Subject: loading arm for our press lines

We equip stamping shops. Several customers still load their gap-frame presses by hand, and want the operator's hands out of the die. We need an electric four-axis press loading arm that carries blanks in and pressings out, two shifts a day. We expect to sell 200 a year, as a middle-priced machine.

The payload is 10 kg, gripper included, with blanks up to 600 x 400 mm centred under it. Reach is 1500 mm from base axis to tool axis. The tool axis must also draw in to 650 mm, so that the arm can swing clear. At 1200 mm out, the tool face has to work from the stand's top to 700 mm above it. We need 300° of swing in all. At full reach a loaded swing of 120° may take one second, and so may half a turn of the blank.

The blank must travel flat, within 0.25° of level, and be placed repeatably within 0.2 mm. If power fails, nothing may drop. Setters will sometimes run the arm past its limits; that may cost a cheap part, not a gearbox.

It bolts to our stands. From the centre, their M16 threads lie at 150/118 and 118/150 mm in every corner, with 12 mm dowels at 150/80 and diagonally opposite. Fences 80 mm long and 8 high stand 168 mm out, at the middle of the front and both flanks. Our grippers fit ISO 9409-1-63-4-M6 and need one 6 mm air line. Drives sit in our cabinet: 230 V, 3.5 kW. The hoist on site allows 170 kg. Expect oil mist and scale dust.

We are machinists and fitters. Tooling that needs thousands of parts to pay back is out, and two people must assemble the arm with a hoist, a small press and hand tools.

Regards,
Line equipment purchasing

The designer's answer:

**Keeping a blank flat over 1.5 m**

Four motions are needed: swing, out, up, and turning the blank. The tool always points down. The worst static case is 10 kg at full stretch, held while a press finishes its stroke. The worst dynamic case is the loaded swing at the same reach.

A level-jointed arm on a vertical slide keeps the blank flat for nothing. But it needs more than 700 mm of slide, whose carriage takes about 500 N m from an arm of this size while scale falls on its ways. I choose a jointed arm with shoulder and elbow, whose driven axes need no more than rotary seals.

The tool then has to be levelled. A pitch motor at the wrist would weigh about 2.7 kg with its reducer, less than a linkage. It also adds a fifth servo, drive and brake, and a fault in any of them tips the blank. Two parallelograms do the job by geometry, power on or off. A rear rod holds a rocker on the elbow axis parallel to the turret, and an upper rod holds the wrist parallel to the rocker.

The lengths add up to the reach: 170 to the shoulder, 560 lower arm, 643 forearm, 130 from wrist pivot to tool axis. The lower arm stops 5° above level and so loses 2 mm of its reach; with a forearm of 640 the arm would end at 1498. The shorter lower arm keeps the elbow drive closer in. The shoulder stands 390 up.

Each parallelogram has a dead centre, and the crank angles push it out of the working range. The front crank is 195 forward and 90 up, so the upper linkage folds flat with the forearm atan(90/195) = 25° above level. I limit the rise to 1°, where the rod's lever is 90 cos 1° - 195 sin 1° = 87 mm; at 10° it would be down to 55, too short for an off-centre gripper. At the shoulder's forward limit of 85° the rear rod keeps 215 cos 85° + 55 sin 85° = 74 mm.

With the shoulder right forward and the forearm folded under, the upper rod comes down toward the elbow's stop sleeve. The elbow therefore bends 124.5° at most, which leaves 6 mm between them; at 134.5° they would collide. The shoulder leans back 35°, as far as the elbow can follow without the forearm rising too high.

**What the shoulder has to hold**

Because the wrist stays level, payload and wrist load the shoulder as if they hung at the wrist pivot. With estimated masses at full stretch:

- payload and wrist, 18 kg x 9.81 x 1.2 m = 212 N m
- forearm with its drive, 13 kg at about 0.7 m = 89 N m
- lower arm, 25 kg at about 0.27 m = 66 N m
- rocker and rods, 6.4 kg at about 0.6 m = 38 N m

That is about 405 N m against the 412 N m of a 126:1 cycloidal reducer. The 1.5 kW servo gives 4.77 x 126 = 601 N m before losses, so the reducer sets the limit. There is little to spare, and this decides the forearm's material. Its casting weighs about 7 kg in aluminium A356; in iron it would add some 11 kg at 0.75 m, or 80 N m, and overload the reducer. So forearm, rocker and wrist are A356.

The lower arm is ductile iron. Class 12.9 M10 screws clamp it to the shoulder reducer, and 42 kN under a 16 mm head on an 11 mm hole is about 400 MPa, which A356 won't bear. Base, turret and rear post are iron too.

The elbow carries 18 kg x 9.81 x 0.64 m = 113 N m, plus about 25 for the forearm and upper rod, against 205 rated from a 750 W servo and 107.66:1. I considered driving it by a crank and rod from the turret, which would take some 7 kg off the elbow. But over 120° of bend the crank's lever falls to cos 60° = 50% at both ends, just where the arm is stretched or folded. The drive stays on the elbow axis.

For the swing, the inertia at full reach is about 60 kg m²: payload 22, wrist 17, forearm 11, the rest 10. The peak of 980 N m gives 16 rad/s². At 200°/s, 120° takes 0.60 + 0.22 = 0.82 s. The tool axis has a 400 W servo on a 50:1 strain wave unit. A 10 kg blank of 600 x 400 has 0.43 kg m², so 25 N m brings it to 360°/s in 0.11 s, and half a turn takes 0.61 s.

**Leads through a swinging base**

The swing reducer is hollow, so the harness can climb on the axis. Its servo therefore stands beside the bore, 75 mm behind, and drives the centre gear with 19 teeth on 56; the total ratio is 32.54 x 56/19 = 96. A fixed steel tube keeps the leads out of the grease. The 22 mm bundle is clamped under the deck and high in the hood. The 305 mm between the clips take 170° each way, or 557° a metre, in cable sold for 900. The swing twists no bend.

Elbow and wrist leads part at five couplers in the hood, then run in a 40 mm conduit on the arm's right side. Its clip pads on the lower arm are sloped and turned to aim the free bows away from rods and rocker.

**Rods, rocker and pivots**

The rods are 22 x 3 steel tube with M16 ball ends, right-hand at one end and left-hand at the other, so turning a rod levels the flange. The upper rod sees perhaps 2.5 kN at peak; as a 643 mm tube it buckles at π² x 210 000 x 8280/643² = 42 kN.

The rocker has to pass outside the lower arm, while the upper rod lies close to the forearm. So the rod pulls 91 mm beside the middle of the rocker's plate. That twists it, and is why the plate is 34 thick with a 26 web. Rocker and wrist each turn on a pair of preloaded taper roller bearings.

**Ends of travel**

A cast lug and cast horns meet steel pins in polyurethane sleeves just past the controller's limits. The swing brings 0.5 x 60 x 3.49² = 365 J. A hardened pin would pass that shock on to the reducer. A soft S355 pin with a 20 mm waist yields at about 345 x 20³/6 / 34 = 14 kN, and bends instead. I estimate 500 J before it lets go. The shoulder has the same pin. The elbow's is 42CrMo4 with a thicker sleeve, since that overrun is small.

**Making 200 a year**

The large pieces are sand cast from patterns, with 1 to 1.5° of draft on most walls and 3 mm of stock on the main machined faces. Permanent moulds wouldn't pay back. Shafts, pins, stub and tool flange are turned; brackets are 3 mm sheet, laser cut and bent. Servos with brakes and absolute encoders, reducers, bearings, seals, rod ends, connectors and conduit are bought.

**Putting it together**

The base gets its stop pin, lower clip bracket and tube. The turret comes down on it with the swing reducer, which is screwed from below. Then follow the two turret motors, shoulder reducer, cover, harness bracket, post and hood. The lower arm goes on next, then the forearm with its wrist built on the bench, the rocker, the rods and conduit, and last the connector panel. Each driven joint has a pair of notches for a 5 mm key, which sets its zero.

**Check against the brief**

- Payload: to be tested. The 405 of 412 N m at the shoulder rest on estimated masses, and leave out conduit and leads. All must be weighed; above 412, castings must get lighter or the reducer larger.
- Reach: met, 170 + 558 + 643 + 130 = 1501 mm, with the lower arm at its limit 5° above level.
- Drawing in: met, 170 - 321 + 643 + 130 = 622 mm.
- Height at 1200 out: met, from 271 below the foot to 390 + 497 + 11 - 165 = 733 mm above, with the rise stopped at 1°, as levelling needs.
- Swing: met, 340°.
- Times: 0.82 and 0.61 s calculated, to be tested. Three motors run at 3200 to 3500 rpm at top speed, above their 3000 rpm rating point.
- Level: to be tested; I estimate 0.16° with a centred load. At a rise of 10° an off-centre gripper could tilt it 0.4°, because the rod's lever is short there. The controller stops the rise at 1°, where the lever is 87 mm, and the tilt with such a gripper must still be measured.
- Repeatability: to be tested. One minute of lost motion in the swing is 0.44 mm at full reach, so placing should always approach from one side.
- Power failure: a spring brake on every servo; to be tested. The shoulder's must hold 405/126 = 3.2 N m, and the buyer must say whether the grippers hold a blank without power.
- Overrun: to be tested. After a full-speed crash pin and sleeve are renewed, and the conduit clips checked. The elbow's stop acts 2° past its limit; with the shoulder right forward only 0.2 mm then parts the upper rod from the sleeve. As the sleeve gives, the rod presses on it and may bend, so after such a crash the rod is checked too, and renewed if bent. That stays open: the sleeve's squeeze has to be worked out, and the stop moved if the rod is hit. A bending pin also puts up to 3.3 kN m on the shoulder's reducer, to be checked against its maker's limit.
- Stand, gripper face and air line: holes met, at 150/118, 118/150 and 150/80. The fences' fit is open: the foot's flats lie 168 out too, without play, and must be cut back by a tolerance agreed with the buyer. Face and air are met, with M6 on a 63 mm circle, a 40 mm pilot and a 6 mm union. The air ends in a union beside the tool flange, so the gripper's own hose has to take the flange's turn.
- Supply: to be tested. The motors add up to 4.15 kW, so the cycle must not load all of them at once. The swing alone peaks at 980 x 3.49 = 3.4 kW before losses, so the cycle's draw has to be worked out and the accelerations set to suit.
- Mass: about 150 kg of the hoist's 170, to be weighed.
- Two shifts, oil and dust: to be tested, once the life of reducers and bearings is worked out. The hood's strip is closed-cell nitrile sponge, at a slightly higher price than EPDM, which swells in mineral oil.
- Tooling: met, with patterns and jigs. Assembly by two people: to be tried on the first arm.
- Price: not costed.

One service weakness remains: the swing reducer's output screws are reached only from under the base, so changing it means lifting the arm off its stand.

design.py (build123d, millimetres) builds the pieces and their assembly, and ends with product, the parts list, where each made piece names the folder of its shop programs. Its other words: bodies: what moves as one, the first standing still; joins: how the copies of a body hold; joints: a tree, each at 0 in the pose drawn; loops: pins that close a linkage; couples: gears, screws, belts and cables; cables: drawn only; order: each copy with the way it comes from, and how far; show: about six seconds of the product at work; stands: false if it is held, hung or bolted down; mounted: what a wall, door or bench holds; yearly: how many are made in a year; spec: the ratings, loads, sizes and flows of such a product; drives: what moves each axis; tools: tool points with their payload; unit: two parts of one bought reducer or screw. Part 1 of 5:

FILE: design.py
"""Four-axis press loading arm: 10 kg payload, 1500 mm reach, flange kept level by two parallelograms."""

import functools
import math
from typing import NamedTuple

from build123d import *


# Base, turret and hood are drawn upright on the J1 axis. The links are drawn lying flat on their own
# pivot: x along the link, y up, z across the arm from its centre plane, positive to the arm's right.

# ---- Axes and pose
SHOULDER_OUT, SHOULDER_UP = 170, 390
LOWER_LENGTH, FOREARM_LENGTH = 560, 643  # the lower arm stops 5 degrees above level, and the forearm makes up for it
FLANGE_OUT, FLANGE_DOWN = 130, 165
REAR_CRANK = (-215, 55)  # short side of the lower parallelogram
FRONT_CRANK = (195, 90)  # short side of the upper parallelogram
SWING, LEAN, DROOP = 52, 38, 32.5  # turret to the right, lower arm from upright, forearm below level
# With J2 and J3 both at their upper limits the upper rod passes 6 over the elbow's buffer.
SWING_LIMIT, LEAN_LIMITS, BEND_LIMITS = 170, (-35, 85), (4.5, 124.5)  # the controller's, for J1, J2 and J3; the bend counts from the stretched arm
RISE_LIMIT = 1  # of the forearm over level, whatever J2 and J3 are: the upper parallelogram would fold flat at 25, and levels poorly from 10

# ---- Shop sizes
DRAFT = 1.5
LONG_DRAFT = 1
STOCK = 3  # machining stock on castings
BLEND = 3  # inside corners of castings
LEAD_IN = 0.5
EDGE_BREAK, MOUTH_BREAK = 0.5, 0.3  # chamfers on the cut faces of castings and on holes, where a hand meets them
FIT = 0.04  # clearance of a pilot, off the shaft
PRESS = 0.03
PITCH = {3: 0.5, 4: 0.7, 5: 0.8, 6: 1, 8: 1.25, 10: 1.5, 16: 2}
CLEAR = {3: 3.4, 4: 4.5, 5: 5.5, 6: 6.6, 8: 9, 10: 11}
HEAD = {3: 5.5, 4: 7, 5: 8.5, 6: 10, 8: 13, 10: 16}
KEY_SIZE = {3: 2.5, 4: 3, 5: 4, 6: 5, 8: 6, 10: 8}
SINK = 2.24  # head of an ISO 10642 screw, in diameters
DRILL_POINT, PORT_POINT = 140, 118  # carbide drills, and the long twist drill of the ports
CORD, CORD_DEPTH, CORD_WIDTH = 2, 1.5, 2.7  # O-rings and their grooves
RAMP, RAMP_ANGLE = 2.5, 20  # lead-in of a bore that an O-ring enters: its mouth is 0.8 wider than the ring
RING_STRETCH = 0.023  # a ring for a pilot is bought so much smaller than its groove's floor
UP, DOWN, LEFT, RIGHT, BACK = (0, 0, 1), (0, 0, -1), (0, 1, 0), (0, -1, 0), (-1, 0, 0)
ON, UNDER = (Align.CENTER, Align.CENTER, Align.MIN), (Align.CENTER, Align.CENTER, Align.MAX)


class Holes(NamedTuple):
    """A pattern of holes that open toward out."""
    at: list
    out: tuple
    d: float
    depth: float
    kind: str = "drill"  # drill, tap or ream
    blind: bool = False
    head: tuple = ()  # counterbore: diameter, depth
    sink: float = 0  # countersink's diameter
    fine: float = 0  # pitch of a fine thread
    passage: float = 0  # depth of a port's drilling
    broken: bool = False  # the mouth's edge is chamfered

    @property
    def pitch(self):
        return self.fine or PITCH[self.d]

    @property
    def drilled(self):
        return self.passage or self.depth + (3 * self.pitch if self.kind == "tap" else 2 if self.kind == "ream" else 0)


class Seat(NamedTuple):
    """A stepped bore that opens toward out: (diameter, depth from the mouth), widest first."""
    at: tuple
    out: tuple
    steps: list
    sealed: tuple = ()  # the steps that an O-ring enters


class Faced(NamedTuple):
    """A casting's cut face that looks toward out."""
    at: tuple
    out: tuple


class Notch(NamedTuple):
    """An end mill's cut in a face that looks toward out, from clear of the work to its end."""
    start: tuple
    end: tuple
    out: tuple
    depth: float
    width: float


class Housing(NamedTuple):
    """A heavy connector's bulkhead housing."""
    flange: tuple
    cutout: tuple
    screws: tuple


class Stop(NamedTuple):
    """A stop pin: its shank is pressed into a boss, and a buffer sleeve is pressed on its thinner waist."""
    shank: float
    depth: float
    waist: float
    length: float
    buffer: float
    boss: float


class Angle(NamedTuple):
    """A bracket of bent sheet: its foot bears on y = 0, its long leg runs along y."""
    wide: float
    long: float
    screws: Holes  # in its foot
    holes: list  # in its long leg; they are drilled after bending


class Servo(NamedTuple):
    frame: float
    pilot: float
    pilot_length: float
    circle: float
    screw: int
    flange: float
    stator: float
    brake: float
    encoder: float
    shaft: float
    shaft_length: float
    key: tuple  # width, length, depth in the hub
    end_screw: int
    socket_aside: float


class Cycloid(NamedTuple):
    flange: float
    thick: float
    circle: float
    screw: int
    pilot: float
    pilot_length: float
    body: float
    output: float
    output_z: float
    output_circle: float
    output_screw: int
    output_depth: float


class Taper(NamedTuple):
    bore: float
    od: float
    width: float
    cone: float
    cup: float
    roller: float
    rollers: int
    angle: float
    lean: float
    apex: float
    middle: float


def polar(radius, angle):
    return radius * math.cos(math.radians(angle)), radius * math.sin(math.radians(angle))


def ring(frame, circle, count, start=0):
    """The points of a bolt circle in a frame's XY plane."""
    return [tuple((frame * Pos(*polar(circle / 2, start + 360 * k / count))).position) for k in range(count)]


def grid(frame, wide, high):
    return [tuple((frame * Pos(x * wide / 2, y * high / 2)).position) for x, y in ((1, 1), (-1, 1), (-1, -1), (1, -1))]


def level(z):
    return Pos(0, 0, z)


def facing(at, out, x_dir=None):
    return Plane(origin=at, z_dir=out, x_dir=x_dir).location


def slope(angle):
    return math.tan(math.radians(angle))


def grease_port(frame, radius, angle, passage):
    """A port for a grease plug, drilled toward a frame's Z axis."""
    [at] = ring(frame, 2 * radius, 1, angle)
    return Holes([at], tuple((Vector(at) - frame.position).normalized()), PLUG_THREAD, PLUG_LENGTH + 2 * PLUG_SUNK, "tap", True, fine=PLUG_PITCH, passage=passage)


def zero_notch(frame, radius, angle, out, depth=4):
    """Each joint has one in both its links: a 5 mm key drops into the pair at the axis's zero, and the encoder is set to it."""
    return Notch(*(ring(frame, 2 * (radius + way), 1, angle)[0] for way in (5, -4)), out, depth, 5)


def under_heads(h):
    """The same holes from the floors of their spot faces, with broken edges."""
    return h._replace(at=[tuple(Vector(at) - Vector(h.out) * h.head[1]) for at in h.at], depth=h.depth - h.head[1], head=(), broken=True)


def dowel_slot(frame, circle, out):
    """A reducer's pilot centres it, so its dowel only clocks it: the pin is pressed into the reducer, and enters a radial slot."""
    return Notch(*(ring(frame, circle + 2 * way * SLOT_FLOAT, 1, DOWEL_ANGLE)[0] for way in (1, -1)), out, SLOT_DEPTH, DOWEL + FIT / 2)


def horn(stop, pin_out, root, radius, angle, side):
    """The outline of a radial horn, from its root out to the pin, whose flank touches a stop's buffer at that angle, from one side."""
    turn = math.degrees(math.asin((stop.buffer / 2 + radius) / pin_out))
    return [(*polar(out, angle + side * turn), radius) for out in (root, pin_out)]


def stop_seat(stop, frame, out):
    return Seat(tuple(frame.position), out, [(stop.shank, stop.depth)])


def stop_vent(seat):
    """It lets the air out as the pin is pressed in, and a punch in to change it."""
    return Holes([tuple(Vector(seat.at) - Vector(seat.out) * seat.steps[0][1])], seat.out, STOP_VENT, STOP_FLOOR)


def foot_holes(*places):
    return Holes([(x, BRACKET_THICK, BRACKET_SCREW_AT) for x in places], LEFT, CLEAR[5], BRACKET_THICK)


def foot_threads(place, bracket, depth, blind=False):
    """The threads that take a bracket's screws."""
    return Holes([tuple((place * Pos(x, 0, z)).position) for x, _, z in bracket.screws.at], tuple(Plane(place).y_dir), 5, depth, "tap", blind)


def clip_thread(clip):
    """The thread for a harness clip in a bracket's long leg."""
    x, y, _ = (clip * Pos(HARNESS / 2 + CLIP_EAR, 0)).position
    return Holes([(x, y, 0)], DOWN, 6, BRACKET_THICK, "tap")


FLAT = Rot(90, 0, 0)
BASE = Rot(0, 0, SWING)
TURRET = Pos()
SHOULDER = Pos(SHOULDER_OUT, 0, SHOULDER_UP) * FLAT
LOWER = SHOULDER * Rot(0, 0, 90 - LEAN)
ELBOW = SHOULDER * Pos(*polar(LOWER_LENGTH, 90 - LEAN))
FOREARM = ELBOW * Rot(0, 0, -DROOP)
WRIST = ELBOW * Pos(*polar(FOREARM_LENGTH, -DROOP))

# ---- Bought drives; their faces are the usual 100, 80 and 60 servo flanges and the 50C, 42N and 25N reducer flanges
SERVO_1500 = Servo(100, 95, 5, 115, 8, 10, 100, 40, 30, 19, 40, (6, 25, 2.8), 6, 23)  # J1 and J2
SERVO_750 = Servo(80, 70, 3, 90, 6, 8, 85, 36, 27, 19, 40, (6, 25, 2.8), 6, 14)
SERVO_400 = Servo(60, 50, 3, 70, 5, 7, 62, 32, 24, 14, 30, (5, 20, 2.3), 5, 10)
SERVO_SHOULDER, SERVO_TAIL, SERVO_END_THREAD = 6, 0.85, 16  # a hub bears on the shaft's shoulder, which stands proud of the pilot
MOTOR_RING_STEP = (SERVO_1500.pilot + 5, CORD_DEPTH)  # the pilots are plain: the O-rings of J1 and J2 lie in a step of the bore, those of J3 and J4 in a face groove
J3_MOTOR_RING, J4_MOTOR_RING = SERVO_750.pilot + 4, SERVO_400.pilot + 4
SOCKET_D, SOCKET_HIGH, SOCKET_PAD = 14, 7, 3
PLUG_D, PLUG_AXIS, PLUG_REACH = 18, 16, 24
J2_REDUCER = Cycloid(159, 20, 147, 6, 135, 28, 134, 118, 32, 90, 10, 20)
J3_REDUCER = Cycloid(133, 18, 123, 5, 113, 26, 110, 94, 31, 70, 8, 16)
CASE_SCREWS, OUTPUT_SCREWS, DOWEL_ANGLE, DOWEL = 16, 9, 20, 8
SLOT_FLOAT, SLOT_DEPTH = 1, 10  # a dowel's room along its slot, each way
REDUCER_SEAT = 40  # both case flanges bear this far to the right
INPUT_D, INPUT_STEM, INPUT_LENGTH = 30, 18, 64
J1_RATIO, J2_RATIO, J3_RATIO, J4_RATIO = 32.54, 126, 107.66, 50
J1_OUTPUT, J1_OUTPUT_Z, J1_OUTPUT_CIRCLE = 176, 90, 125
J1_BODY, J1_FLANGE, J1_FLANGE_THICK, J1_CIRCLE, J1_SCREWS = 184, 222, 24, 204, 8
J1_PILOT, J1_TOP, J1_BORE = 182, 158, 48
MODULE, PINION_TEETH, WHEEL_TEETH, BACKLASH = 2, 19, 56, 0.06
PINION_CENTRE = MODULE * (PINION_TEETH + WHEEL_TEETH) / 2
PINION_HUB, PINION_FACE, PINION_LENGTH = 32, 13, 35
GEAR_BEARING, GEAR_BEARING_Z = (60, 78, 10), 178
TUBE_SEAL, TUBE_SEAL_Z = (45, 55, 7), 189  # its seat ends 3.5 under the J1 motor's
PLUG_THREAD, PLUG_PITCH, PLUG_LENGTH, PLUG_SUNK = 10, 1, 8, 2  # grease plugs, DIN 906; J1 to J3 have one on each side of the reducer
J4_FLANGE, J4_THICK, J4_CIRCLE, J4_SCREWS, J4_PILOT, J4_BODY = 90, 10, 80, 8, 60, 68
J4_OUTPUT, J4_OUTPUT_Z, J4_OUTPUT_CIRCLE, J4_OUTPUT_SCREWS, J4_CUP = 56, 54, 29, 6, 50.8
ROCKER_BEARING = Taper(30, 62, 17.25, 16, 14, 7.5, 16, 13.856, 11.927, -100.123, 111.295)  # 30206
WRIST_BEARING = Taper(25, 47, 15, 15, 11.5, 5.2, 19, 15.996, 13.995, -65.17, 74.429)  # 32005
ROCKER_SEAL, WRIST_SEAL = (40, 68, 7), (30, 47, 6)

# ---- Stops: just past each of the controller's limits a cast horn meets a headless steel pin in a polyurethane buffer; after a crash both are renewed
# The pins of J1 and J2 are fuses of soft steel. The lug and the horns pass 34 or more over their seats, so that the waist bends at 15 to 20 kN:
# 3.3 kN m at most on the shoulder's reducer and 155 MPa in the seat. It takes 500 J before it slips under; J1 brings 364 at full speed and reach, J2 155.
STOP = Stop(25, 45, 20, 56, 30, 50)
# The elbow's pin stays straight if J3 stalls on it, and its thick buffer takes most of the 41 J of an overrun. It bends at 12 kN, with 66 MPa in its seat.
ELBOW_STOP = Stop(30, 70, 20, 88, 40, 56)
STOP_FLOOR, STOP_VENT, STOP_ROOT, BUFFER_GRIP = 5, 10, 2.5, 0.5  # the waist's root is a cone, on which the buffer ends
OVERRUN, RISE_OVERRUN = 2, 1
J1_STOP_OUT = 169  # the turret's lug meets it at 171.2 degrees
J2_STOP_OUT, J2_STOP_ANGLE, J2_HORN = 111, 232, (80, 12)  # a horn's root and half its width
J3_STOP_OUT, J3_STOP_ANGLE, J3_HORN, ROCKER_HORN = 90, 78, (50, 13), (42, 15)

# ---- Base
FOOT, FOOT_CORNER, FOOT_THICK, BASE_PARTING = 340, 40, 20, 16
DRUM, DRUM_TOP, DRUM_WALL = 304, 140, 12
DECK_UNDER, DECK_TOP = 72, 94
BOX_BACK, BOX_WIDE, BOX_TOP, BOX_WALL = 215, 176, 135, 12
BOX_WINDOW, BOX_MIDDLE = (140, 86), 75
ANCHOR_OUT, ANCHOR_ASIDE, ANCHOR_SPOT = 150, 118, (34, 2)  # for M16 screws on ISO 7089 washers, which belong to the stand
FOOT_FLAT = (90, 2, 10)  # length, depth and height of the flats by which the foot is set against the stand's fences
FOOT_RELIEF = (136, 16, 3)  # length, width and depth of the reliefs between the foot's corner pads
TUBE_D, TUBE_BORE, TUBE_FLANGE, TUBE_FLANGE_THICK, TUBE_CIRCLE, TUBE_PILOT, TUBE_LENGTH = 45, 36, 76, 6, 61, 11, 120
TUBE_NOSE = (41, 7)  # a cone of 16 degrees opens the seal's lip, while the reducer's bore guides the turret within 1.5
TUBE_BUSH = (32, 16, 40, 2)  # bore, length, flange and its thickness; one in each mouth keeps the leads off the steel
PLATE, PLATE_THICK, PLATE_SCREWS = (168, 110), 4, (154, 97)
GASKET, GASKET_THICK, GASKET_REBATE = (150, 96, 10), 2, 1.5  # squeezed by a quarter when the plate bears on the casting
CLIP_BAND, CLIP_EAR, CLIP_LEGS = 3, 10, 3  # band with its lining, bundle to screw, both legs; the long tab leaves room for a straight key
CLIP_WIDE, CLIP_GRIP = 15, 0.6  # screwed shut, a clip's lining is so much smaller than what it holds
BRACKET_THICK, BRACKET_FOOT, BRACKET_CORNER, BRACKET_SCREW_AT = 3, 26, 4, 17  # of all four brackets
# The harness is clamped twice on the J1 axis, under the deck and high in the hood. Between the clips it runs straight and touches nothing:
# 305 mm take the twist of J1, 557 degrees a metre, and none of it reaches a bend. Before the lower clip it has slack to let the plate out.
HARNESS, HARNESS_BEND, HARNESS_CLIP_Z = 22, 32, (54.5, 375)
HARNESS_AXIS, HARNESS_FLOOR = HARNESS / 2 + CLIP_BAND, HARNESS_CLIP_Z[0] - CLIP_WIDE / 2 - HARNESS_BEND
HARNESS_LOOP = [(-BOX_BACK, 0, 48), (-88, 0, 48), (-62, 78, 28), (0, 78, HARNESS_FLOOR), (0, 0, HARNESS_FLOOR), (0, 0, HARNESS_CLIP_Z[0] + CLIP_WIDE / 2)]
DECK_PAD, DECK_PAD_Z, DECK_BRACKET_ASIDE = 98, DECK_UNDER - 1, 6
DECK_BRACKET_PLACE = facing((HARNESS_AXIS, DECK_BRACKET_ASIDE, DECK_PAD_Z), (1, 0, 0), RIGHT)
DECK_CLIP = facing((DECK_BRACKET_ASIDE, DECK_PAD_Z - HARNESS_CLIP_Z[0], 0), DOWN, BACK)
DECK_BRACKET = Angle(46, 30, foot_holes(-10, 10), [clip_thread(DECK_CLIP)])
DECK_BRACKET_THREADS = foot_threads(DECK_BRACKET_PLACE, DECK_BRACKET, 11, True)
EARTH_BOSS = 17
BASE_EARTH = Holes([(-160, -59, 102)], BACK, 6, 16, "tap", True, head=(EARTH_BOSS + 3, 2))  # on a boss in the box, in reach through the window
ANCHOR_HOLES = Holes([(i * x, j * y, FOOT_THICK) for x, y in ((ANCHOR_OUT, ANCHOR_ASIDE), (ANCHOR_ASIDE, ANCHOR_OUT)) for i in (1, -1) for j in (1, -1)], UP, 18, FOOT_THICK, head=ANCHOR_SPOT, broken=True)
FOOT_DOWELS = Holes([(i * ANCHOR_OUT, i * 80, 0) for i in (1, -1)], DOWN, 12, 11, "ream", True, broken=True)
BASE_SEAT = Seat((0, 0, DECK_TOP), UP, [(J1_OUTPUT, DECK_TOP - J1_OUTPUT_Z), (TUBE_D, DECK_TOP - DECK_PAD_Z)], (1,))
J1_OUTPUT_HOLES = Holes(ring(level(DECK_UNDER), J1_OUTPUT_CIRCLE, OUTPUT_SCREWS), DOWN, CLEAR[10], J1_OUTPUT_Z - DECK_UNDER, head=(18, 1))
J1_SLOT = dowel_slot(level(J1_OUTPUT_Z), J1_OUTPUT_CIRCLE, UP)
TUBE_THREADS = Holes(ring(level(J1_OUTPUT_Z), TUBE_CIRCLE, 4, 45), UP, 5, 12, "tap", True)
J1_STOP = stop_seat(STOP, Pos(-J1_STOP_OUT, 0, DRUM_TOP), UP)
J1_STOP_BOSS = [(x, 0, STOP.boss / 2) for x in (-J1_STOP_OUT, 8 - DRUM / 2)]
DRAIN_ANGLE, DRAIN_OUT, DRAIN_Z = 100, 42.5, (DECK_UNDER + J1_OUTPUT_Z) / 2  # J1's old grease leaves under the reducer, through the deck
J1_SUMP = Holes(ring(level(J1_OUTPUT_Z), 2 * DRAIN_OUT, 1, DRAIN_ANGLE), UP, 7, J1_OUTPUT_Z - DRAIN_Z, blind=True)
J1_DRAIN = grease_port(level(DRAIN_Z), DRUM / 2, DRAIN_ANGLE, 108)
WELL_DRAIN, WELL_DRAIN_ANGLES = 10, (135, 315)  # they cut 3 into the well's floor, which lies 2 under the reducer's seal
WELL_DRAINS = [Holes(ring(level(DECK_TOP + 2), DRUM, 1, angle), (*polar(1, angle), 0), WELL_DRAIN, 2 * DRUM_WALL, blind=True, passage=2 * DRUM_WALL) for angle in WELL_DRAIN_ANGLES]
J1_ZERO_ANGLE = 90
BASE_ZERO = zero_notch(level(DRUM_TOP), DRUM / 2 - 2, J1_ZERO_ANGLE, UP)
FOOT_FLATS = [Notch(*(tuple((Rot(0, 0, angle) * Pos(FOOT / 2 - FOOT_FLAT[1] + 9, side * FOOT_FLAT[0] / 2)).position) for side in (1, -1)), DOWN, FOOT_FLAT[2], 18) for angle in (-90, 0, 90)]
FOOT_RELIEFS = [Notch(*(tuple((Rot(0, 0, angle) * Pos(FOOT / 2 - FOOT_RELIEF[1] + 9, side * FOOT_RELIEF[0] / 2)).position) for side in (1, -1)), DOWN, FOOT_RELIEF[2], 18) for angle in range(0, 360, 90)]
BOX_FACE = facing((-BOX_BACK, 0, BOX_MIDDLE), BACK, RIGHT)
FOOT_FACE, DRUM_FACE, PLATE_FACE = Faced((0, 0, 0), DOWN), Faced((0, 0, DRUM_TOP), UP), Faced(tuple(BOX_FACE.position), BACK)
PLATE_THREADS = Holes(grid(BOX_FACE, *PLATE_SCREWS), BACK, 5, 10, "tap", True)
POWER_HOUSING = Housing((43, 93, 4), (35, 60), (32, 83))  # size 10B
ENCODER_HOUSING = Housing((43, 80, 4), (35, 48), (32, 70))  # size 6B, so that neither plug goes on the other's socket
HOUSINGS = [POWER_HOUSING, ENCODER_HOUSING]
SOCKET_MIDDLE, SOCKET_SPACING, SOCKET_INSERT, SOCKET_FACE, SOCKET_TOP = 13, 66, 13, 18, 28
UNION_THREAD, UNION_INSIDE, UNION_OUTSIDE, UNION_NUT, UNION_AT, EARTH_AT = 14, 26, 16, (21, 7), (SOCKET_MIDDLE, -30), (SOCKET_MIDDLE, 18)
SOCKET_PLACES = [Pos(SOCKET_MIDDLE + side * SOCKET_SPACING / 2, 0, PLATE_THICK) for side in (1, -1)]
# The battery board stands on edge beyond the encoder socket, 75 from the power contacts; its earthed bracket walls it off from all their leads.
BOARD, BOARD_THICK, BOARD_AT, BOARD_SCREWS = (72, 52), 1.6, (0, 35), (65, 45)
HEXAGON_STANDOFF_MALE_M = 3  # both threads, major diameter
HEXAGON_STANDOFF_MALE_PITCH = 0.5  # thread pitch
HEXAGON_STANDOFF_MALE_L = 6  # length of the hexagon, the height that it gives
HEXAGON_STANDOFF_MALE_STUD = 6  # stud length
HEXAGON_STANDOFF_MALE_AF = 5.5  # width across flats
HEXAGON_STANDOFF_MALE_DEPTH = 4.5  # female thread depth
BOARD_UNDER = BRACKET_THICK + HEXAGON_STANDOFF_MALE_L
BOARD_CORNER, BOARD_PLUG, HOLDER_ASIDE, HOLDER_PEGS = 3, (28, 0), 17, [(-23.25, 6), (23.25, -6)]  # for two AA holders
STANDOFF_THREADS = Holes(grid(Pos(*BOARD_AT, BRACKET_THICK), *BOARD_SCREWS), UP, 3, BRACKET_THICK, "tap")
BOARD_BRACKET, BOARD_BRACKET_PLACE = Angle(76, 64, foot_holes(-22, 22), [STANDOFF_THREADS]), facing((-39, 0, 0), BACK, LEFT)
BOARD_BRACKET_THREADS = foot_threads(BOARD_BRACKET_PLACE, BOARD_BRACKET, PLATE_THICK)
PLATE_HOLES = Holes(grid(level(PLATE_THICK), *PLATE_SCREWS), UP, CLEAR[5], PLATE_THICK)
SOCKET_THREADS = Holes([at for place, housing in zip(SOCKET_PLACES, HOUSINGS) for at in grid(place, *housing.screws)], UP, 4, PLATE_THICK, "tap")
EARTH_THREAD = Holes([(*EARTH_AT, PLATE_THICK)], UP, 6, PLATE_THICK, "tap")
UNION_HOLE = Holes([(*UNION_AT, PLATE_THICK)], UP, UNION_THREAD, PLATE_THICK, "tap", fine=1)
TUBE_HOLES = Holes(ring(level(TUBE_FLANGE_THICK), TUBE_CIRCLE, 4, 45), UP, CLEAR[5], TUBE_FLANGE_THICK)

# ---- Turret, hood, post and shoulder cover
SKIRT, SKIRT_UNDER, SKIRT_TOP, SKIRT_WALL = 300, 142, 205, 11
GEAR_ROOM_TOP, SKIRT_HOLLOW = 180, 228
DECK_FRONT, DECK_HALF, DECK_CORNER = 48, 105, 31.5  # the machined part of the deck
DECK_CROWN, FRONT_CROWN = SKIRT_TOP + 4, SKIRT_TOP - 0.5  # as cast, behind and before the machined part's front
DECK_RIM, DECK_STEP = DECK_CROWN - DECK_HALF * slope(LONG_DRAFT), (-SKIRT / 2, DECK_FRONT - DECK_CORNER)  # height and ends of the steps up to its cast sides
LUG_WIDE, LUG_Z, LUG_OUT = 22, (176, 200), 180
BARREL, BARREL_RIGHT, BARREL_LEFT, BARREL_WALL, BARREL_EDGE = 180, 58, 110, 9, 10
J2_WALL_RIGHT, J2_MOTOR_FACE = 4, -15
TEAR_ANGLE, TEAR_OUT, TEAR_R = 236, 87, 45  # the cable way beside the J2 motor
NECK_R, NECK_LEFT, COLLAR_HALF = 144, 100, 56
HOOD_BACK, HOOD_FRONT, HOOD_HALF, HOOD_WALL, HOOD_CORNER, HOOD_EDGE = -140, 62, 60, 5, 22, 15
HOOD_BACK_TOP, HOOD_SLOPE, HOOD_GAP = 391, 17, 2
# Under the hood's front edge a sponge strip is squeezed by a third between a land in the hood and a bead in the collar's mouth.
# The hood's rim, the port plate, the conduit's elbows and the shoulder cover are bedded in flange sealant.
HOOD_SEAL, HOOD_SEAL_ROOM, HOOD_SEAL_INSET, HOOD_SEAL_CORNER, HOOD_LAND, COLLAR_BEAD = 8, 5.3, 5.5, 20, 5, 8
SEAM = facing((HOOD_FRONT + HOOD_GAP, 0, SKIRT_TOP), (1, 0, slope(LONG_DRAFT)), LEFT)
HOOD_BOSSES, HOOD_BOSS_R = [(30, 61), (-116, 16)], 10  # x and height of each pair
HOOD_BOSS_ASIDE = 67
POST_Z, POST_FOOT, POST_FOOT_THICK, POST_BOSS = (68, 100), (-101, -7), 17, 26
COVER_STRAIGHT, COVER_DEPTH, COVER_INSET, COVER_WALL, COVER_CIRCLE, COVER_NOTCH, COVER_GRIP = 53, 85, 26, 5, 160, 16, 10
COVER_ANGLES = [TEAR_ANGLE + side * turn for turn in (59, 124) for side in (1, -1)]
TEAR = [(0, 0, BARREL / 2), (*polar(TEAR_OUT, TEAR_ANGLE), TEAR_R)]
CABLE_WINDOW, CABLE_WINDOW_Z = [(*TEAR[1][:2], 23), (-70, -118, 23)], (-62, -16)  # from the neck to the J2 motor
J1_MOTOR = facing((-PINION_CENTRE, 0, SKIRT_TOP), DOWN, (1, 0, 0))
J2_MOTOR = SHOULDER * level(J2_MOTOR_FACE) * Rot(0, 0, TEAR_ANGLE)
J1_SEAT = Seat((0, 0, SKIRT_UNDER), DOWN, [(J1_PILOT, J1_TOP + 2 - SKIRT_UNDER)], (0,))
GEAR_SEAT = Seat((0, 0, GEAR_ROOM_TOP), DOWN, [(GEAR_BEARING[1], GEAR_BEARING_Z + GEAR_BEARING[2] - GEAR_ROOM_TOP), (72, TUBE_SEAL_Z - GEAR_ROOM_TOP), (TUBE_SEAL[1], TUBE_SEAL_Z + TUBE_SEAL[2] - GEAR_ROOM_TOP), (TUBE_D + 1, SKIRT_TOP - GEAR_ROOM_TOP)])
J1_CASE_THREADS = Holes(ring(level(SKIRT_UNDER), J1_CIRCLE, J1_SCREWS, 22.5), DOWN, 10, 20, "tap", True)
J1_MOTOR_SEAT = Seat(tuple(J1_MOTOR.position), UP, [MOTOR_RING_STEP, (SERVO_1500.pilot, SERVO_1500.pilot_length + 0.5), (46, SKIRT_TOP - J1_TOP - 1)])
J1_MOTOR_THREADS = Holes(ring(J1_MOTOR, SERVO_1500.circle, 4, 45), UP, 8, 13, "tap", True)
J1_GREASE = Holes([(-20, 76, SKIRT_TOP)], UP, PLUG_THREAD, SKIRT_TOP - GEAR_ROOM_TOP, "tap", fine=PLUG_PITCH)
LIFTING_PLACES, LIFTING_SPOT = [(-50, 126), (38, 126), (-50, -126), (88, -94)], (28, 6)  # DIN 580 M10 eye bolts turn 25 clear of post, neck and conduit
LIFTING_THREADS = Holes([(x, y, SKIRT_TOP + 2.5) for x, y in LIFTING_PLACES], UP, 10, SKIRT_TOP + 2.5 - GEAR_ROOM_TOP, "tap", head=LIFTING_SPOT)
LIFTING_MOUTHS = [Holes([(x, y, (DECK_CROWN if x < DECK_FRONT else FRONT_CROWN) - (abs(y) - LIFTING_SPOT[0]) * slope(LONG_DRAFT))], UP, LIFTING_SPOT[0], 1.5, sink=LIFTING_SPOT[0] + 4 * EDGE_BREAK)
                  for x, y in LIFTING_PLACES]  # the spot faces' edges are broken, from just over the sloping deck
LIFTING_PLUG = 12  # a set screw closes each of them
TURRET_ZERO = zero_notch(level(SKIRT_UNDER), SKIRT / 2, J1_ZERO_ANGLE, DOWN)
# The arm's leads part in the hood, on a shelf of the harness bracket, and are drawn out of conduit and forearm with these ends last.
COUPLER_BODY, COUPLER_COLLAR, COUPLER_THREAD, COUPLER_PLUG, COUPLER_NUT, COUPLER_HOLE = 22, 3, 13, 34, (17, 2.5), 14.25
COUPLER_POINTS = [(11.5, 54), (-11.5, 54), (11.5, 15), (-11.5, 15), (0, 34.5)]  # J3 power and encoder, J4 power and encoder, air
SHELF_PLACE = facing((43, HARNESS_AXIS + 10, 315), DOWN, (1, 0, 0))
SHELF = Angle(46, 65, foot_holes(-16, 0), [Holes([(x, y, 0) for x, y in COUPLER_POINTS], DOWN, COUPLER_HOLE, BRACKET_THICK)])
COUPLER_PLACES = [Pos((SHELF_PLACE * Pos(x, y, BRACKET_THICK)).position) for x, y in COUPLER_POINTS]  # on the shelf's underside
BRACKET_PLACE, CLIP_SPACER = facing((31, SHELF_PLACE.position.Y, SKIRT_TOP), LEFT, BACK), (6.4, 12, SHELF_PLACE.position.Y - HARNESS_AXIS)
BRACKET_CLIP = facing((BRACKET_PLACE.position.X, HARNESS_CLIP_Z[1] - SKIRT_TOP, -CLIP_SPACER[2]), DOWN, BACK)
BRACKET = Angle(36, 180, foot_holes(-10, 10), [clip_thread(BRACKET_CLIP), foot_threads(BRACKET_PLACE.inverse() * SHELF_PLACE, SHELF, BRACKET_THICK)])
BRACKET_THREADS = foot_threads(BRACKET_PLACE, BRACKET, 11, True)
HOOD_THREADS = Holes([(x, side * HOOD_BOSS_ASIDE, SKIRT_TOP) for x, _ in HOOD_BOSSES for side in (1, -1)], UP, 6, 12, "tap", True)
POST_MIDDLE = sum(POST_Z) / 2
# When the elbow's pin bends, the rear rod pushes the post with 14 kN: 39 kN on the front screw, which is tightened to 42.
POST_SCREW = 10
POST_THREADS = Holes([(x, -POST_MIDDLE, SKIRT_TOP) for x in (POST_FOOT[0] + 9, POST_FOOT[1] - 9)], UP, POST_SCREW, 16, "tap", True)
POST_DOWELS = Holes([(x, -POST_MIDDLE, SKIRT_TOP) for x in (-75, -33)], UP, DOWEL, 10, "ream", True)
J2_SEAT = Seat((SHOULDER_OUT, -BARREL_RIGHT, SHOULDER_UP), RIGHT, [(J2_REDUCER.flange + 1, BARREL_RIGHT - REDUCER_SEAT), (J2_REDUCER.pilot, BARREL_RIGHT - J2_WALL_RIGHT - 4)], (1,))
J2_MOTOR_SEAT = Seat((SHOULDER_OUT, -J2_WALL_RIGHT, SHOULDER_UP), RIGHT, [(SERVO_1500.pilot, J2_WALL_RIGHT - J2_MOTOR_FACE)])
J2_MOTOR_MOUTH = Seat((SHOULDER_OUT, -J2_MOTOR_FACE, SHOULDER_UP), LEFT, [MOTOR_RING_STEP, (SERVO_1500.pilot, SERVO_1500.pilot_length)])
J2_MOTOR_PAD = ((SHOULDER_OUT, -J2_MOTOR_FACE, SHOULDER_UP), LEFT, 138)
J2_CASE_THREADS = Holes(ring(SHOULDER * level(REDUCER_SEAT), J2_REDUCER.circle, CASE_SCREWS), RIGHT, J2_REDUCER.screw, 13, "tap", True)
J2_MOTOR_THREADS = Holes(ring(J2_MOTOR, SERVO_1500.circle, 4, 45), LEFT, 8, 12, "tap", True)
J2_GREASE = grease_port(SHOULDER * level(J2_WALL_RIGHT + 2), BARREL / 2, -35, 28)
J2_STOP_AT = polar(J2_STOP_OUT, J2_STOP_ANGLE)
J2_STOP = stop_seat(STOP, SHOULDER * Pos(*J2_STOP_AT, BARREL_RIGHT), RIGHT)
BARREL_ZERO = zero_notch(SHOULDER * level(BARREL_RIGHT), BARREL / 2, 0, RIGHT)
SKIRT_FACE, BARREL_END = Faced((SKIRT / 2, 0, SKIRT_UNDER), DOWN), Faced((SHOULDER_OUT, BARREL_LEFT, SHOULDER_UP), LEFT)
COVER_POINTS = [polar(COVER_CIRCLE / 2, angle) for angle in COVER_ANGLES]
COVER_THREADS = Holes([tuple((SHOULDER * Pos(x, y, -BARREL_LEFT)).position) for x, y in COVER_POINTS], LEFT, 5, 12, "tap", True)
COVER_HOLES = Holes([(x, y, -BARREL_LEFT - COVER_GRIP - 1) for x, y in COVER_POINTS], DOWN, CLEAR[5], COVER_GRIP + 1, head=(10, 1))
HOOD_HOLES = [Holes([(x, side * HOOD_BOSS_ASIDE, SKIRT_TOP + high) for side in (1, -1)], UP, CLEAR[6], high, head=(13, 1)) for x, high in HOOD_BOSSES]

# ---- Conduit
CONDUIT = 40
# Across the elbow 640 mm of conduit bow out to the right, on bends of R80. The upper clip, on a sloping pad, aims them under the rocker's hub and away
# from the arm, so that the free bow clears rocker, rods and links by 10 or more in every pose.
# Across the shoulder there are 302 mm, set with J2 forward. The lower clip aims them round the front of the hub and off its cover, on bends of R80 or more.
SHOULDER_BOW = ((-17, -41, 152), (0.7, 0.7, 0.1))  # place and heading
ELBOW_BOW = [((430, -35, 185), (0.45, -0.5, 0.75)), ((205, -75, 315), (0.95, 0.3, 0.05)), ((285, -30, 220), (-0.05, 0.05, -1))]  # one on the lower arm, two on the forearm
CLIP_AXIS, CLIP_SCREW = CONDUIT / 2 + CLIP_BAND, CONDUIT / 2 + CLIP_EAR
ELBOW_SPIGOT, ELBOW_SCREWS, ELBOW_FLANGE, ELBOW_BEND, ELBOW_MOUTH = 32, 60, 4, 22, 46
HOOD_ELBOW_REACH, ARM_ELBOW_REACH, HOOD_ELBOW_AT, HOOD_ELBOW_RISE = 78, 28, (-5, 252), 22
HOOD_SLIT = 8  # from the port to the rim: the hood lifts off its leads
PORT_PLATE, PORT_PLATE_THICK = (-21, 21, SKIRT_TOP + 0.5 - HOOD_ELBOW_AT[1], 37, 3), 2  # its edges from the port, and its corners; it covers the slit down to the deck
NAME_PLATE, NAME_PLATE_AT, NAME_PLATE_SCREWS = (56, 30, 2), (-62, 290), (41, 14)


def hood_wall(x, z, side):
    """A frame on the hood's drafted side; side is 1 on the left and -1 on the right."""
    return facing((x, side * (HOOD_HALF - (z - SKIRT_TOP) * slope(LONG_DRAFT)), z), (0, side, slope(LONG_DRAFT)), (1, 0, 0))


PORT_PLATE_PLACE = hood_wall(*HOOD_ELBOW_AT, -1)
HOOD_ELBOW = PORT_PLATE_PLACE * Rot(0, 0, HOOD_ELBOW_RISE) * level(PORT_PLATE_THICK)
HOOD_PLATE = hood_wall(*NAME_PLATE_AT, 1)
HOOD_PORT = Holes([tuple(PORT_PLATE_PLACE.position)], tuple(Plane(HOOD_ELBOW).z_dir), ELBOW_SPIGOT, HOOD_WALL)
HOOD_PORT_THREADS = Holes(ring(PORT_PLATE_PLACE, ELBOW_SCREWS, 2, 90 + HOOD_ELBOW_RISE), HOOD_PORT.out, 5, HOOD_WALL, "tap")
NAME_PLATE_THREADS = Holes(grid(HOOD_PLATE, *NAME_PLATE_SCREWS), tuple(Plane(HOOD_PLATE).z_dir), 3, HOOD_WALL, "tap")

# ---- Lower arm
LOWER_Z, LOWER_PARTING, LOWER_WALL, LOWER_EDGE = (68, 122), 92, 7, 7
LOWER_HUB, LOWER_HEAD = 90, 60
LOWER_OUTLINE = [(0, 0, LOWER_HUB), (126, -88, -60), (435, -341, -300), (LOWER_LENGTH, 0, LOWER_HEAD), (455, 656, -600)]
LOWER_ROOM = (90, 498)
LOWER_OPENINGS, LOWER_OPENING = [(150, 26), (290, 18), (445, 7)], 36
LOWER_PAD, LOWER_PAD_AT, LOWER_PAD_HOLES = (22, 54, 4), (106, 20), 34
J2_POCKET, J2_WEB, J3_WEB = 140, 94, 91
STUB_D, STUB_PILOT, STUB_PILOT_LENGTH = 93, 40, 12
ARM_COVER, ARM_COVER_THICK, ARM_COVER_CIRCLE = 162, 2, 151
CLIP_PAD, CLIP_PAD_LENGTH, CLIP_PAD_TOP = 12, CLIP_SCREW + 5, 11  # the arm rests on both pads' tops while its inner side is milled
CLIP_PLACES = [(102, -5, 10.5), (392, -10, 9.5)]
CLIP_AIMS = [(12, -7), (-27, 12)]  # turn from the arm's line, and the pad's slope
CLIP_THREADS = [(11, True), (LOWER_WALL + CLIP_PAD_TOP + 0.5, False)]  # depth, and whether it is blind: the lower one stands over the hollow's end
J2_OUTPUT_Z, J3_OUTPUT_Z = REDUCER_SEAT + J2_REDUCER.output_z, REDUCER_SEAT + J3_REDUCER.output_z
CLIP_LINES = [Pos(x, y, LOWER_Z[1] + pad) * Rot(0, 0, turn) * Rot(0, -rise, 0) for (x, y, pad), (turn, rise) in zip(CLIP_PLACES, CLIP_AIMS)]
LOWER_CLIPS = [line * Rot(0, 0, 90) for line in CLIP_LINES]
LOWER_TIP = Pos(LOWER_LENGTH, 0)
J2_OUTPUT_SEAT = Seat((0, 0, LOWER_Z[0]), DOWN, [(J2_REDUCER.output, J2_OUTPUT_Z - LOWER_Z[0])])
J3_OUTPUT_SEAT = Seat((LOWER_LENGTH, 0, LOWER_Z[0]), DOWN, [(J3_REDUCER.output, J3_OUTPUT_Z - LOWER_Z[0])])
STUB_SEAT = Seat((LOWER_LENGTH, 0, LOWER_Z[1]), UP, [(STUB_D + 1, LOWER_Z[1] - J3_WEB), (STUB_PILOT, LOWER_Z[1] - J3_OUTPUT_Z)], (1,))
ARM_COVER_SEAT = Seat((0, 0, LOWER_Z[1]), UP, [(ARM_COVER + 1, ARM_COVER_THICK)])
J2_OUTPUT_HOLES = Holes(ring(level(J2_WEB), J2_REDUCER.output_circle, OUTPUT_SCREWS), UP, CLEAR[10], J2_WEB - J2_OUTPUT_Z, head=(18, 1))
J3_OUTPUT_HOLES = Holes(ring(LOWER_TIP * level(J3_WEB), J3_REDUCER.output_circle, OUTPUT_SCREWS), UP, CLEAR[8], J3_WEB - J3_OUTPUT_Z)
LOWER_SLOTS = [dowel_slot(frame, r.output_circle, DOWN) for frame, r in ((level(J2_OUTPUT_Z), J2_REDUCER), (LOWER_TIP * level(J3_OUTPUT_Z), J3_REDUCER))]
ARM_GREASE = Holes([(0, 0, J2_WEB)], UP, PLUG_THREAD, J2_WEB - J2_OUTPUT_Z, "tap", fine=PLUG_PITCH)
J3_DRAIN = grease_port(LOWER_TIP * level(J3_OUTPUT_Z + 7), LOWER_HEAD, 60, LOWER_HEAD - STUB_PILOT / 2 + 1)
HORN_TOP = 118  # the horns stand on the parting
J2_HORNS = [horn(STOP, J2_STOP_OUT, *J2_HORN, J2_STOP_ANGLE - 90 + lean + side * OVERRUN, side) for lean, side in zip(LEAN_LIMITS, (-1, 1))]
J3_HORNS = [horn(ELBOW_STOP, J3_STOP_OUT, *J3_HORN, J3_STOP_ANGLE - bend + side * OVERRUN, side) for bend, side in zip(BEND_LIMITS, (1, -1))]
J3_ZERO_ANGLE = 40  # with the forearm square to the lower arm
LOWER_ZEROS = [zero_notch(frame * level(LOWER_Z[0]), radius, angle, DOWN, LOWER_EDGE + 2) for frame, radius, angle in ((Pos(), LOWER_HUB, -90), (LOWER_TIP, LOWER_HEAD, J3_ZERO_ANGLE))]
ARM_COVER_THREADS = Holes(ring(level(LOWER_Z[1] - ARM_COVER_THICK), ARM_COVER_CIRCLE, 6), UP, 4, 10, "tap", True)
LOWER_CLIP_THREADS = [Holes([tuple((clip * Pos(CLIP_SCREW, 0)).position)], tuple(Plane(clip).z_dir), 6, depth, "tap", blind) for clip, (depth, blind) in zip(LOWER_CLIPS, CLIP_THREADS)]
LOWER_TIE_THREADS = Holes([(x, y, LOWER_Z[1]) for x, y in LOWER_OPENINGS], UP, 8, LOWER_WALL, "tap", broken=True)  # for the tool's hoses
LOWER_PAD_THREADS = Holes(ring(Pos(*LOWER_PAD_AT, LOWER_Z[0] - LOWER_PAD[2]), LOWER_PAD_HOLES, 2, 90), DOWN, 6, LOWER_WALL + LOWER_PAD[2], "tap", broken=True)

# ---- Forearm
ELBOW_BARREL, ELBOW_Z, ELBOW_RECESS = 150, (-50, 66), 126
J3_WALL_RIGHT, J3_MOTOR_FACE = 6, -12
FOREARM_ROWS = [(10, 72, 45), (135, 59, 42), (300, 47, 38), (480, 39, 34), (FOREARM_LENGTH - 5, 31, 30)]  # x, half depth, half width
FOREARM_ROOM = [(86, 57, 34), (135, 52, 33), (300, 40, 29), (480, 32, 25), (596, 26, 22)]
FOREARM_RIM, FOREARM_TIP, FOREARM_TIP_HALF = (9, 3), 68, 34
FOREARM_OPENINGS = [(117, 44), (331, 28), (564, 28)]
GROMMET, GROMMET_Z = (6, 2, 4), (-39.5, -29)  # wall, lip and rim; the left wall's face at the first and the last opening
FOREARM_PAD_X, FOREARM_PAD_Z, FOREARM_PAD_HOLES, PORT_PAD_Z = 195, -41, 18, 43
ARM_ELBOW_TURN, FOREARM_CLIP_OUT = -8, 63  # the conduit leaves the port a little away from the upper rod
J3_MOTOR = level(J3_MOTOR_FACE) * Rot(0, 0, 90)
ARM_ELBOW = Pos(FOREARM_OPENINGS[0][0], 0, PORT_PAD_Z) * Rot(0, 0, ARM_ELBOW_TURN)
FOREARM_CLIP = ARM_ELBOW * Pos(FOREARM_CLIP_OUT, 0, ARM_ELBOW_REACH - CLIP_AXIS) * Rot(0, 0, 90)
J3_SEAT = Seat((0, 0, ELBOW_Z[1]), UP, [(J3_REDUCER.flange + 1, ELBOW_Z[1] - REDUCER_SEAT), (J3_REDUCER.pilot, ELBOW_Z[1] - J3_WALL_RIGHT - 4)], (1,))
J3_MOTOR_SEAT = Seat((0, 0, J3_WALL_RIGHT), UP, [(SERVO_750.pilot, J3_WALL_RIGHT - J3_MOTOR_FACE)])
J3_MOTOR_MOUTH = Seat((0, 0, J3_MOTOR_FACE), DOWN, [(SERVO_750.pilot, SERVO_750.pilot_length)])
J3_MOTOR_PAD = ((0, 0, J3_MOTOR_FACE), DOWN, 112)

J3_CASE_THREADS = Holes(ring(level(REDUCER_SEAT), J3_REDUCER.circle, CASE_SCREWS), UP, J3_REDUCER.screw, 14, "tap", True)
J3_MOTOR_THREADS = Holes(ring(level(J3_MOTOR_FACE), SERVO_750.circle, 4, 45), DOWN, 6, 10, "tap", True)
J3_GREASE = grease_port(level(J3_WALL_RIGHT + 2), ELBOW_BARREL / 2, 210, 23)
J3_STOP = stop_seat(ELBOW_STOP, Pos(*polar(J3_STOP_OUT, J3_STOP_ANGLE), ELBOW_Z[1]), UP)
J3_STOP_BOSS_END = ELBOW_Z[1] - ELBOW_STOP.depth - STOP_FLOOR
FOREARM_ZERO = zero_notch(level(ELBOW_Z[1]), ELBOW_BARREL / 2 - 3, J3_ZERO_ANGLE + 90, UP)
SHAFT_SEAT, SHAFT_COLLAR = 28, (32, 4)  # the wrist shaft is pressed home on its collar
TIP_BORE = Seat((FOREARM_LENGTH, 0, FOREARM_TIP_HALF), UP, [(SHAFT_COLLAR[0] + 1, SHAFT_COLLAR[1]), (SHAFT_SEAT, 2 * FOREARM_TIP_HALF)])
TIP_FACES = [Faced((FOREARM_LENGTH, 0, side * FOREARM_TIP_HALF), (0, 0, side)) for side in (1, -1)]
ARM_PORT = Seat(tuple(ARM_ELBOW.position), UP, [(ELBOW_SPIGOT, 12)])
ARM_PORT_THREADS = Holes(ring(ARM_ELBOW, ELBOW_SCREWS, 2, 90), UP, 5, 11, "tap")
FOREARM_CLIP_THREAD = Holes([tuple((FOREARM_CLIP * Pos(CLIP_SCREW, 0)).position)], UP, 6, 18, "tap")
FOREARM_PAD_THREADS = Holes(ring(Pos(FOREARM_PAD_X, 0, FOREARM_PAD_Z), FOREARM_PAD_HOLES, 2, 90), DOWN, 5, 11, "tap", broken=True)
FOREARM_TIE_THREADS = [Holes([(x + back, up, z - 1)], DOWN, 4, 9, "tap") for (x, _), (back, up), z in zip(FOREARM_OPENINGS[::2], ((-24, 23), (-20, 15)), GROMMET_Z)]  # for cable ties

# ---- Rods and their pins; the rod ends are ISO 12240-4, M16
ROD_D, ROD_WALL, ROD_THREAD, ROD_TIP, ROD_SHOULDER, ROD_RELIEF = 22, 3, 16, 38, 78, (13, 4)
ROD_COLLAR, ROD_SPIGOT, ROD_FLATS = 22, 16, (19, 12)
FLATS_Z, TUBE_START = ROD_SHOULDER + ROD_COLLAR / 2, ROD_SHOULDER + ROD_COLLAR
EYE_D, EYE_WIDE, BALL_D, BALL_WIDE, EYE_SHANK, EYE_THREAD, JAM_NUT = 38, 15, 28.58, 21, 64, 28, (24, 8)
REAR_ROD_Z, UPPER_ROD_Z = 139, 84
PIN_D, PIN_HEAD, PIN_SCREW = 16, (24, 6), 60  # a pin goes through its rod end into a pressed bush
BUSH_D, BUSH_COLLAR, BUSH_LENGTH, PIN_STAND = 20, 26, 14, 4.5
BUSH_SEAT = (BUSH_D, BUSH_LENGTH + 1)
BUSH_BORE = PIN_D + 0.03  # it closes by 0.02 as the bush is pressed in, and leaves the pin 0.03 of play
PULLER_THREAD = Holes([(0, 0, PIN_HEAD[1])], UP, 10, 18, "tap")  # a pin is drawn by it; its own screw passes through
PIN_BORE = PULLER_THREAD.d - PULLER_THREAD.pitch
PIN_FACE = BALL_WIDE / 2 + PIN_STAND  # from a rod's middle to the boss that carries its pin
POST_TOP = (SHOULDER_OUT + REAR_CRANK[0], SHOULDER_UP + REAR_CRANK[1])
POST_OUTLINE = [(-73, SKIRT_TOP + 8, 8), (-35, SKIRT_TOP + 8, 8), (667, 312, -700), (*POST_TOP, POST_BOSS - 2), (518, 250, 600)]
POST_PIN = Seat((*POST_TOP, REAR_ROD_Z - PIN_FACE), UP, [BUSH_SEAT])
POST_SOLE = Faced((sum(POST_FOOT) / 2, SKIRT_TOP, POST_MIDDLE), RIGHT)
POST_HOLES = Holes([(x, SKIRT_TOP, POST_MIDDLE) for x, _, _ in POST_THREADS.at], RIGHT, CLEAR[POST_SCREW], POST_FOOT_THICK + 2)
POST_CUTTER, POST_SEAT_END = 8, HEAD[POST_SCREW] / 2 + 0.5
POST_SEATS = [((x + way * POST_SEAT_END, SKIRT_TOP + POST_FOOT_THICK + POST_CUTTER / 2), (x - way * 20, SKIRT_TOP + POST_FOOT_THICK + POST_CUTTER / 2)) for (x, _, _), way in zip(POST_HOLES.at, (1, -1))]
POST_DOWEL_HOLES = POST_DOWELS._replace(at=[(x, SKIRT_TOP, POST_MIDDLE) for x, _, _ in POST_DOWELS.at], out=RIGHT)


def pin_thread(seat):
    """The thread under a rod pin's seat."""
    return Holes([tuple(Vector(seat.at) - Vector(seat.out) * seat.steps[0][1])], seat.out, 8, 16, "tap", True)


# ---- Rocker
ROCKER_Z, HUB_Z = (158, 192), (126, 196)  # the plate is thick because both rods pull to one side of it
ROCKER_RIM, ROCKER_BOSS, HUB = (6, 4), 22, 104
ROCKER_OUTLINE = [(*REAR_CRANK, 20), (0, 0, 42), (350, -440, -520), (*FRONT_CRANK, 20), (-60, -305, 400)]
ROCKER_WINDOWS = [[(-148, 47, 12), (-78, 15, 11), (-52, 58, 12)], [(36, 62, 10), (70, 38, 10), (128, 70, 9)]]
ROCKER_BOSS_TOP, ROCKER_BLEND = 200, 4  # hub and pin bosses are blended into the plate
CONE_BACKS, CIRCLIP = (136, 183), (65, 2, 2.15)  # the bearings stand back to back, each cup on a circlip: groove, thickness, groove's width
CUP_BACKS = (CONE_BACKS[0] + ROCKER_BEARING.width, CONE_BACKS[1] - ROCKER_BEARING.width)
CIRCLIP_GROOVES = (CUP_BACKS[0] + CIRCLIP[1] - CIRCLIP[2], CUP_BACKS[1] - CIRCLIP[1])  # their lower flanks
HUB_SPACER = CONE_BACKS[1] - CONE_BACKS[0] - 2 * ROCKER_BEARING.cone
ROCKER_CAP, ROCKER_CAP_THICK, ROCKER_CAP_CIRCLE = 100, 6, 82
STUB_FLANGE, STUB_WASHER, PINION_WASHER = 10, (38, 6), (25, 4)
HUB_SEAT = Seat((0, 0, HUB_Z[0]), DOWN, [(ROCKER_SEAL[1], ROCKER_SEAL[2] + 1), (ROCKER_BEARING.od, HUB_Z[1] - HUB_Z[0])])
RISE_HORN = horn(ELBOW_STOP, J3_STOP_OUT, *ROCKER_HORN, J3_STOP_ANGLE + RISE_LIMIT + RISE_OVERRUN, 1)  # it meets the elbow's buffer before the parallelogram folds flat
HUB_MOUTH = Seat((0, 0, HUB_Z[1]), UP, [(ROCKER_BEARING.od, 6)])
ROCKER_PINS = [Seat((*crank, z + PIN_FACE), DOWN, [BUSH_SEAT]) for crank, z in ((REAR_CRANK, REAR_ROD_Z), (FRONT_CRANK, UPPER_ROD_Z))]
ROCKER_CAP_THREADS = Holes(ring(level(HUB_Z[1]), ROCKER_CAP_CIRCLE, 4, 45), UP, 4, 10, "tap", True)
ROCKER_CAP_HOLES = Holes(ring(level(ROCKER_CAP_THICK), ROCKER_CAP_CIRCLE, 4, 45), UP, CLEAR[4], ROCKER_CAP_THICK, sink=4 * SINK)
STUB_HOLES = Holes(ring(level(J3_WEB), J3_REDUCER.output_circle, OUTPUT_SCREWS), DOWN, CLEAR[8], STUB_FLANGE)

# ---- Wrist
FORK, CHEEK, CHEEK_BOSS, CHEEK_BOSS_Z, LEVER_BOSS, LEVER_BOSS_Z = 37, 16, 36, 66, 25, 34
HOUSING, HOUSING_TOP, HOUSING_UNDER, J4_MOTOR_FACE, MOTOR_OPENING = 116, -57, -99, -76, (65, 65, 6)  # as cast, 2.5 clear of the motor's flange
BRIDGE_BACK, BRIDGE_TOP, AIR_OUT = 40, -85, 56
HOUSING_COLLAR = (120, 12)  # diameter and height of the band round the housing's foot
LEVER_OUTLINE = [(0, 0, 34), (58, -77, 20), (130, -85, 12), (*FRONT_CRANK, 23), (72, 64, -50)]
CHEEK_OUTLINE = [(0, 0, 34), (58, -77, 20), (130, -85, 12), (130, -69, 12), (112, -17, -40)]
WRIST_CAP, WRIST_CAP_THICK, WRIST_CAP_CIRCLE, WRIST_CAP_SPIGOT, WRIST_CAP_DISH = 70, 8, 58, 2, [(36, 2), (16, 5)]
LEVER_CAP, LEVER_CAP_THICK, LEVER_CAP_CIRCLE, LEVER_CAP_SPIGOT = 46, 5, 33, 19
SHIM = (37, 46.9, 0.5)  # its thickness is chosen at fitting, which sets the preload
WRIST_SHAFT_BORE, WRIST_CUP_Z = 12, CHEEK_BOSS_Z - WRIST_CAP_SPIGOT - SHIM[2]
WRIST_CIRCLIP, WRIST_GROOVE_Z = (49.5, 1.75, 1.85), FORK + 2  # each seal is pressed home on a circlip, so that both seats are bored in one stroke
J4_LEADS, J4_CLIP_AT = 12, (44, -50)  # a clip on the left cheek takes the pivot's bending off the J4 plugs
J4_CLIP = facing((*J4_CLIP_AT, -FORK - CHEEK), DOWN, BACK)
J4_CLIP_THREAD = Holes([tuple((J4_CLIP * Pos(J4_LEADS / 2 + CLIP_EAR, 0)).position)], DOWN, 6, CHEEK, "tap")
ADAPTER_THICK, J4_PILOT_LENGTH = 14, 8
NOSE, NOSE_STEP, NOSE_END = 92, (104, 6), 58
TOOL_NECK, TOOL_WAIST, TOOL_D, TOOL_RIM = 64, 86, 92, 13
TOOL_PILOT, TOOL_CIRCLE = (40, 6), 63  # ISO 9409-1-63-4-M6: pilot 40 H7, dowel hole 6 H7, and three more M6 between its four
TOOL_FACE = FLANGE_DOWN + J4_MOTOR_FACE
J4_AXIS = facing((FLANGE_OUT, J4_MOTOR_FACE, 0), RIGHT, BACK)  # on the motor's face, z toward the tool
WRIST_BORES = [Seat((0, 0, side * CHEEK_BOSS_Z), (0, 0, side), [(WRIST_BEARING.od, CHEEK_BOSS_Z - FORK)]) for side in (1, -1)]
WRIST_CAP_THREADS = [Holes(ring(level(side * CHEEK_BOSS_Z), WRIST_CAP_CIRCLE, 4), (0, 0, side), 5, 12, "tap", True) for side in (1, -1)]
LEVER_PIN = Seat((*FRONT_CRANK, UPPER_ROD_Z - PIN_FACE), UP, [BUSH_SEAT, (PIN_D, UPPER_ROD_Z - PIN_FACE - LEVER_BOSS_Z)])
LEVER_CAP_FACE = Faced((*FRONT_CRANK, LEVER_BOSS_Z), DOWN)
LEVER_CAP_THREADS = Holes(ring(Pos(*FRONT_CRANK, LEVER_BOSS_Z), LEVER_CAP_CIRCLE, 4), DOWN, 4, 10, "tap", True)
J4_SEAT = Seat((FLANGE_OUT, HOUSING_UNDER, 0), RIGHT, [(J4_FLANGE, J4_MOTOR_FACE - HOUSING_UNDER)])
J4_THREADS = Holes(ring(J4_AXIS, J4_CIRCLE, J4_SCREWS, 22.5), RIGHT, 4, 13, "tap", True)
AIR_THREAD = Holes([(AIR_OUT, HOUSING_UNDER, 0)], RIGHT, UNION_THREAD, BRIDGE_TOP - HOUSING_UNDER, "tap", fine=1)
WRIST_CAP_HOLES = Holes(ring(level(WRIST_CAP_THICK), WRIST_CAP_CIRCLE, 4), UP, CLEAR[5], WRIST_CAP_THICK, head=(9.5, 5), broken=True)
WRIST_CAP_JACKS = Holes(ring(level(WRIST_CAP_THICK), WRIST_CAP_CIRCLE, 2, 45), UP, 4, WRIST_CAP_THICK, "tap", broken=True)  # two screws in these jack the cap off
LEVER_CAP_HOLES = Holes(ring(level(LEVER_CAP_THICK), LEVER_CAP_CIRCLE, 4), UP, CLEAR[4], LEVER_CAP_THICK, sink=4 * SINK)
ADAPTER_HOLES = Holes(ring(level(0), J4_CIRCLE, J4_SCREWS, 22.5), DOWN, CLEAR[4], ADAPTER_THICK)
ADAPTER_THREADS = Holes(ring(level(0), SERVO_400.circle, 4, 45), DOWN, 5, ADAPTER_THICK, "tap")
NOSE_HOLES = Holes(ring(level(NOSE_END), J4_CIRCLE, J4_SCREWS, 22.5), UP, CLEAR[4], NOSE_END - ADAPTER_THICK - J4_THICK, head=(7.5, 14))
TOOL_HOLES = Holes(ring(level(TOOL_FACE - TOOL_PILOT[1]), J4_OUTPUT_CIRCLE, J4_OUTPUT_SCREWS), UP, CLEAR[5], TOOL_FACE - TOOL_PILOT[1] - J4_OUTPUT_Z, head=(9.5, 12), broken=True)
TOOL_THREADS = Holes(ring(level(TOOL_FACE), TOOL_CIRCLE, 8)[1:], UP, 6, 13, "tap", True, broken=True)
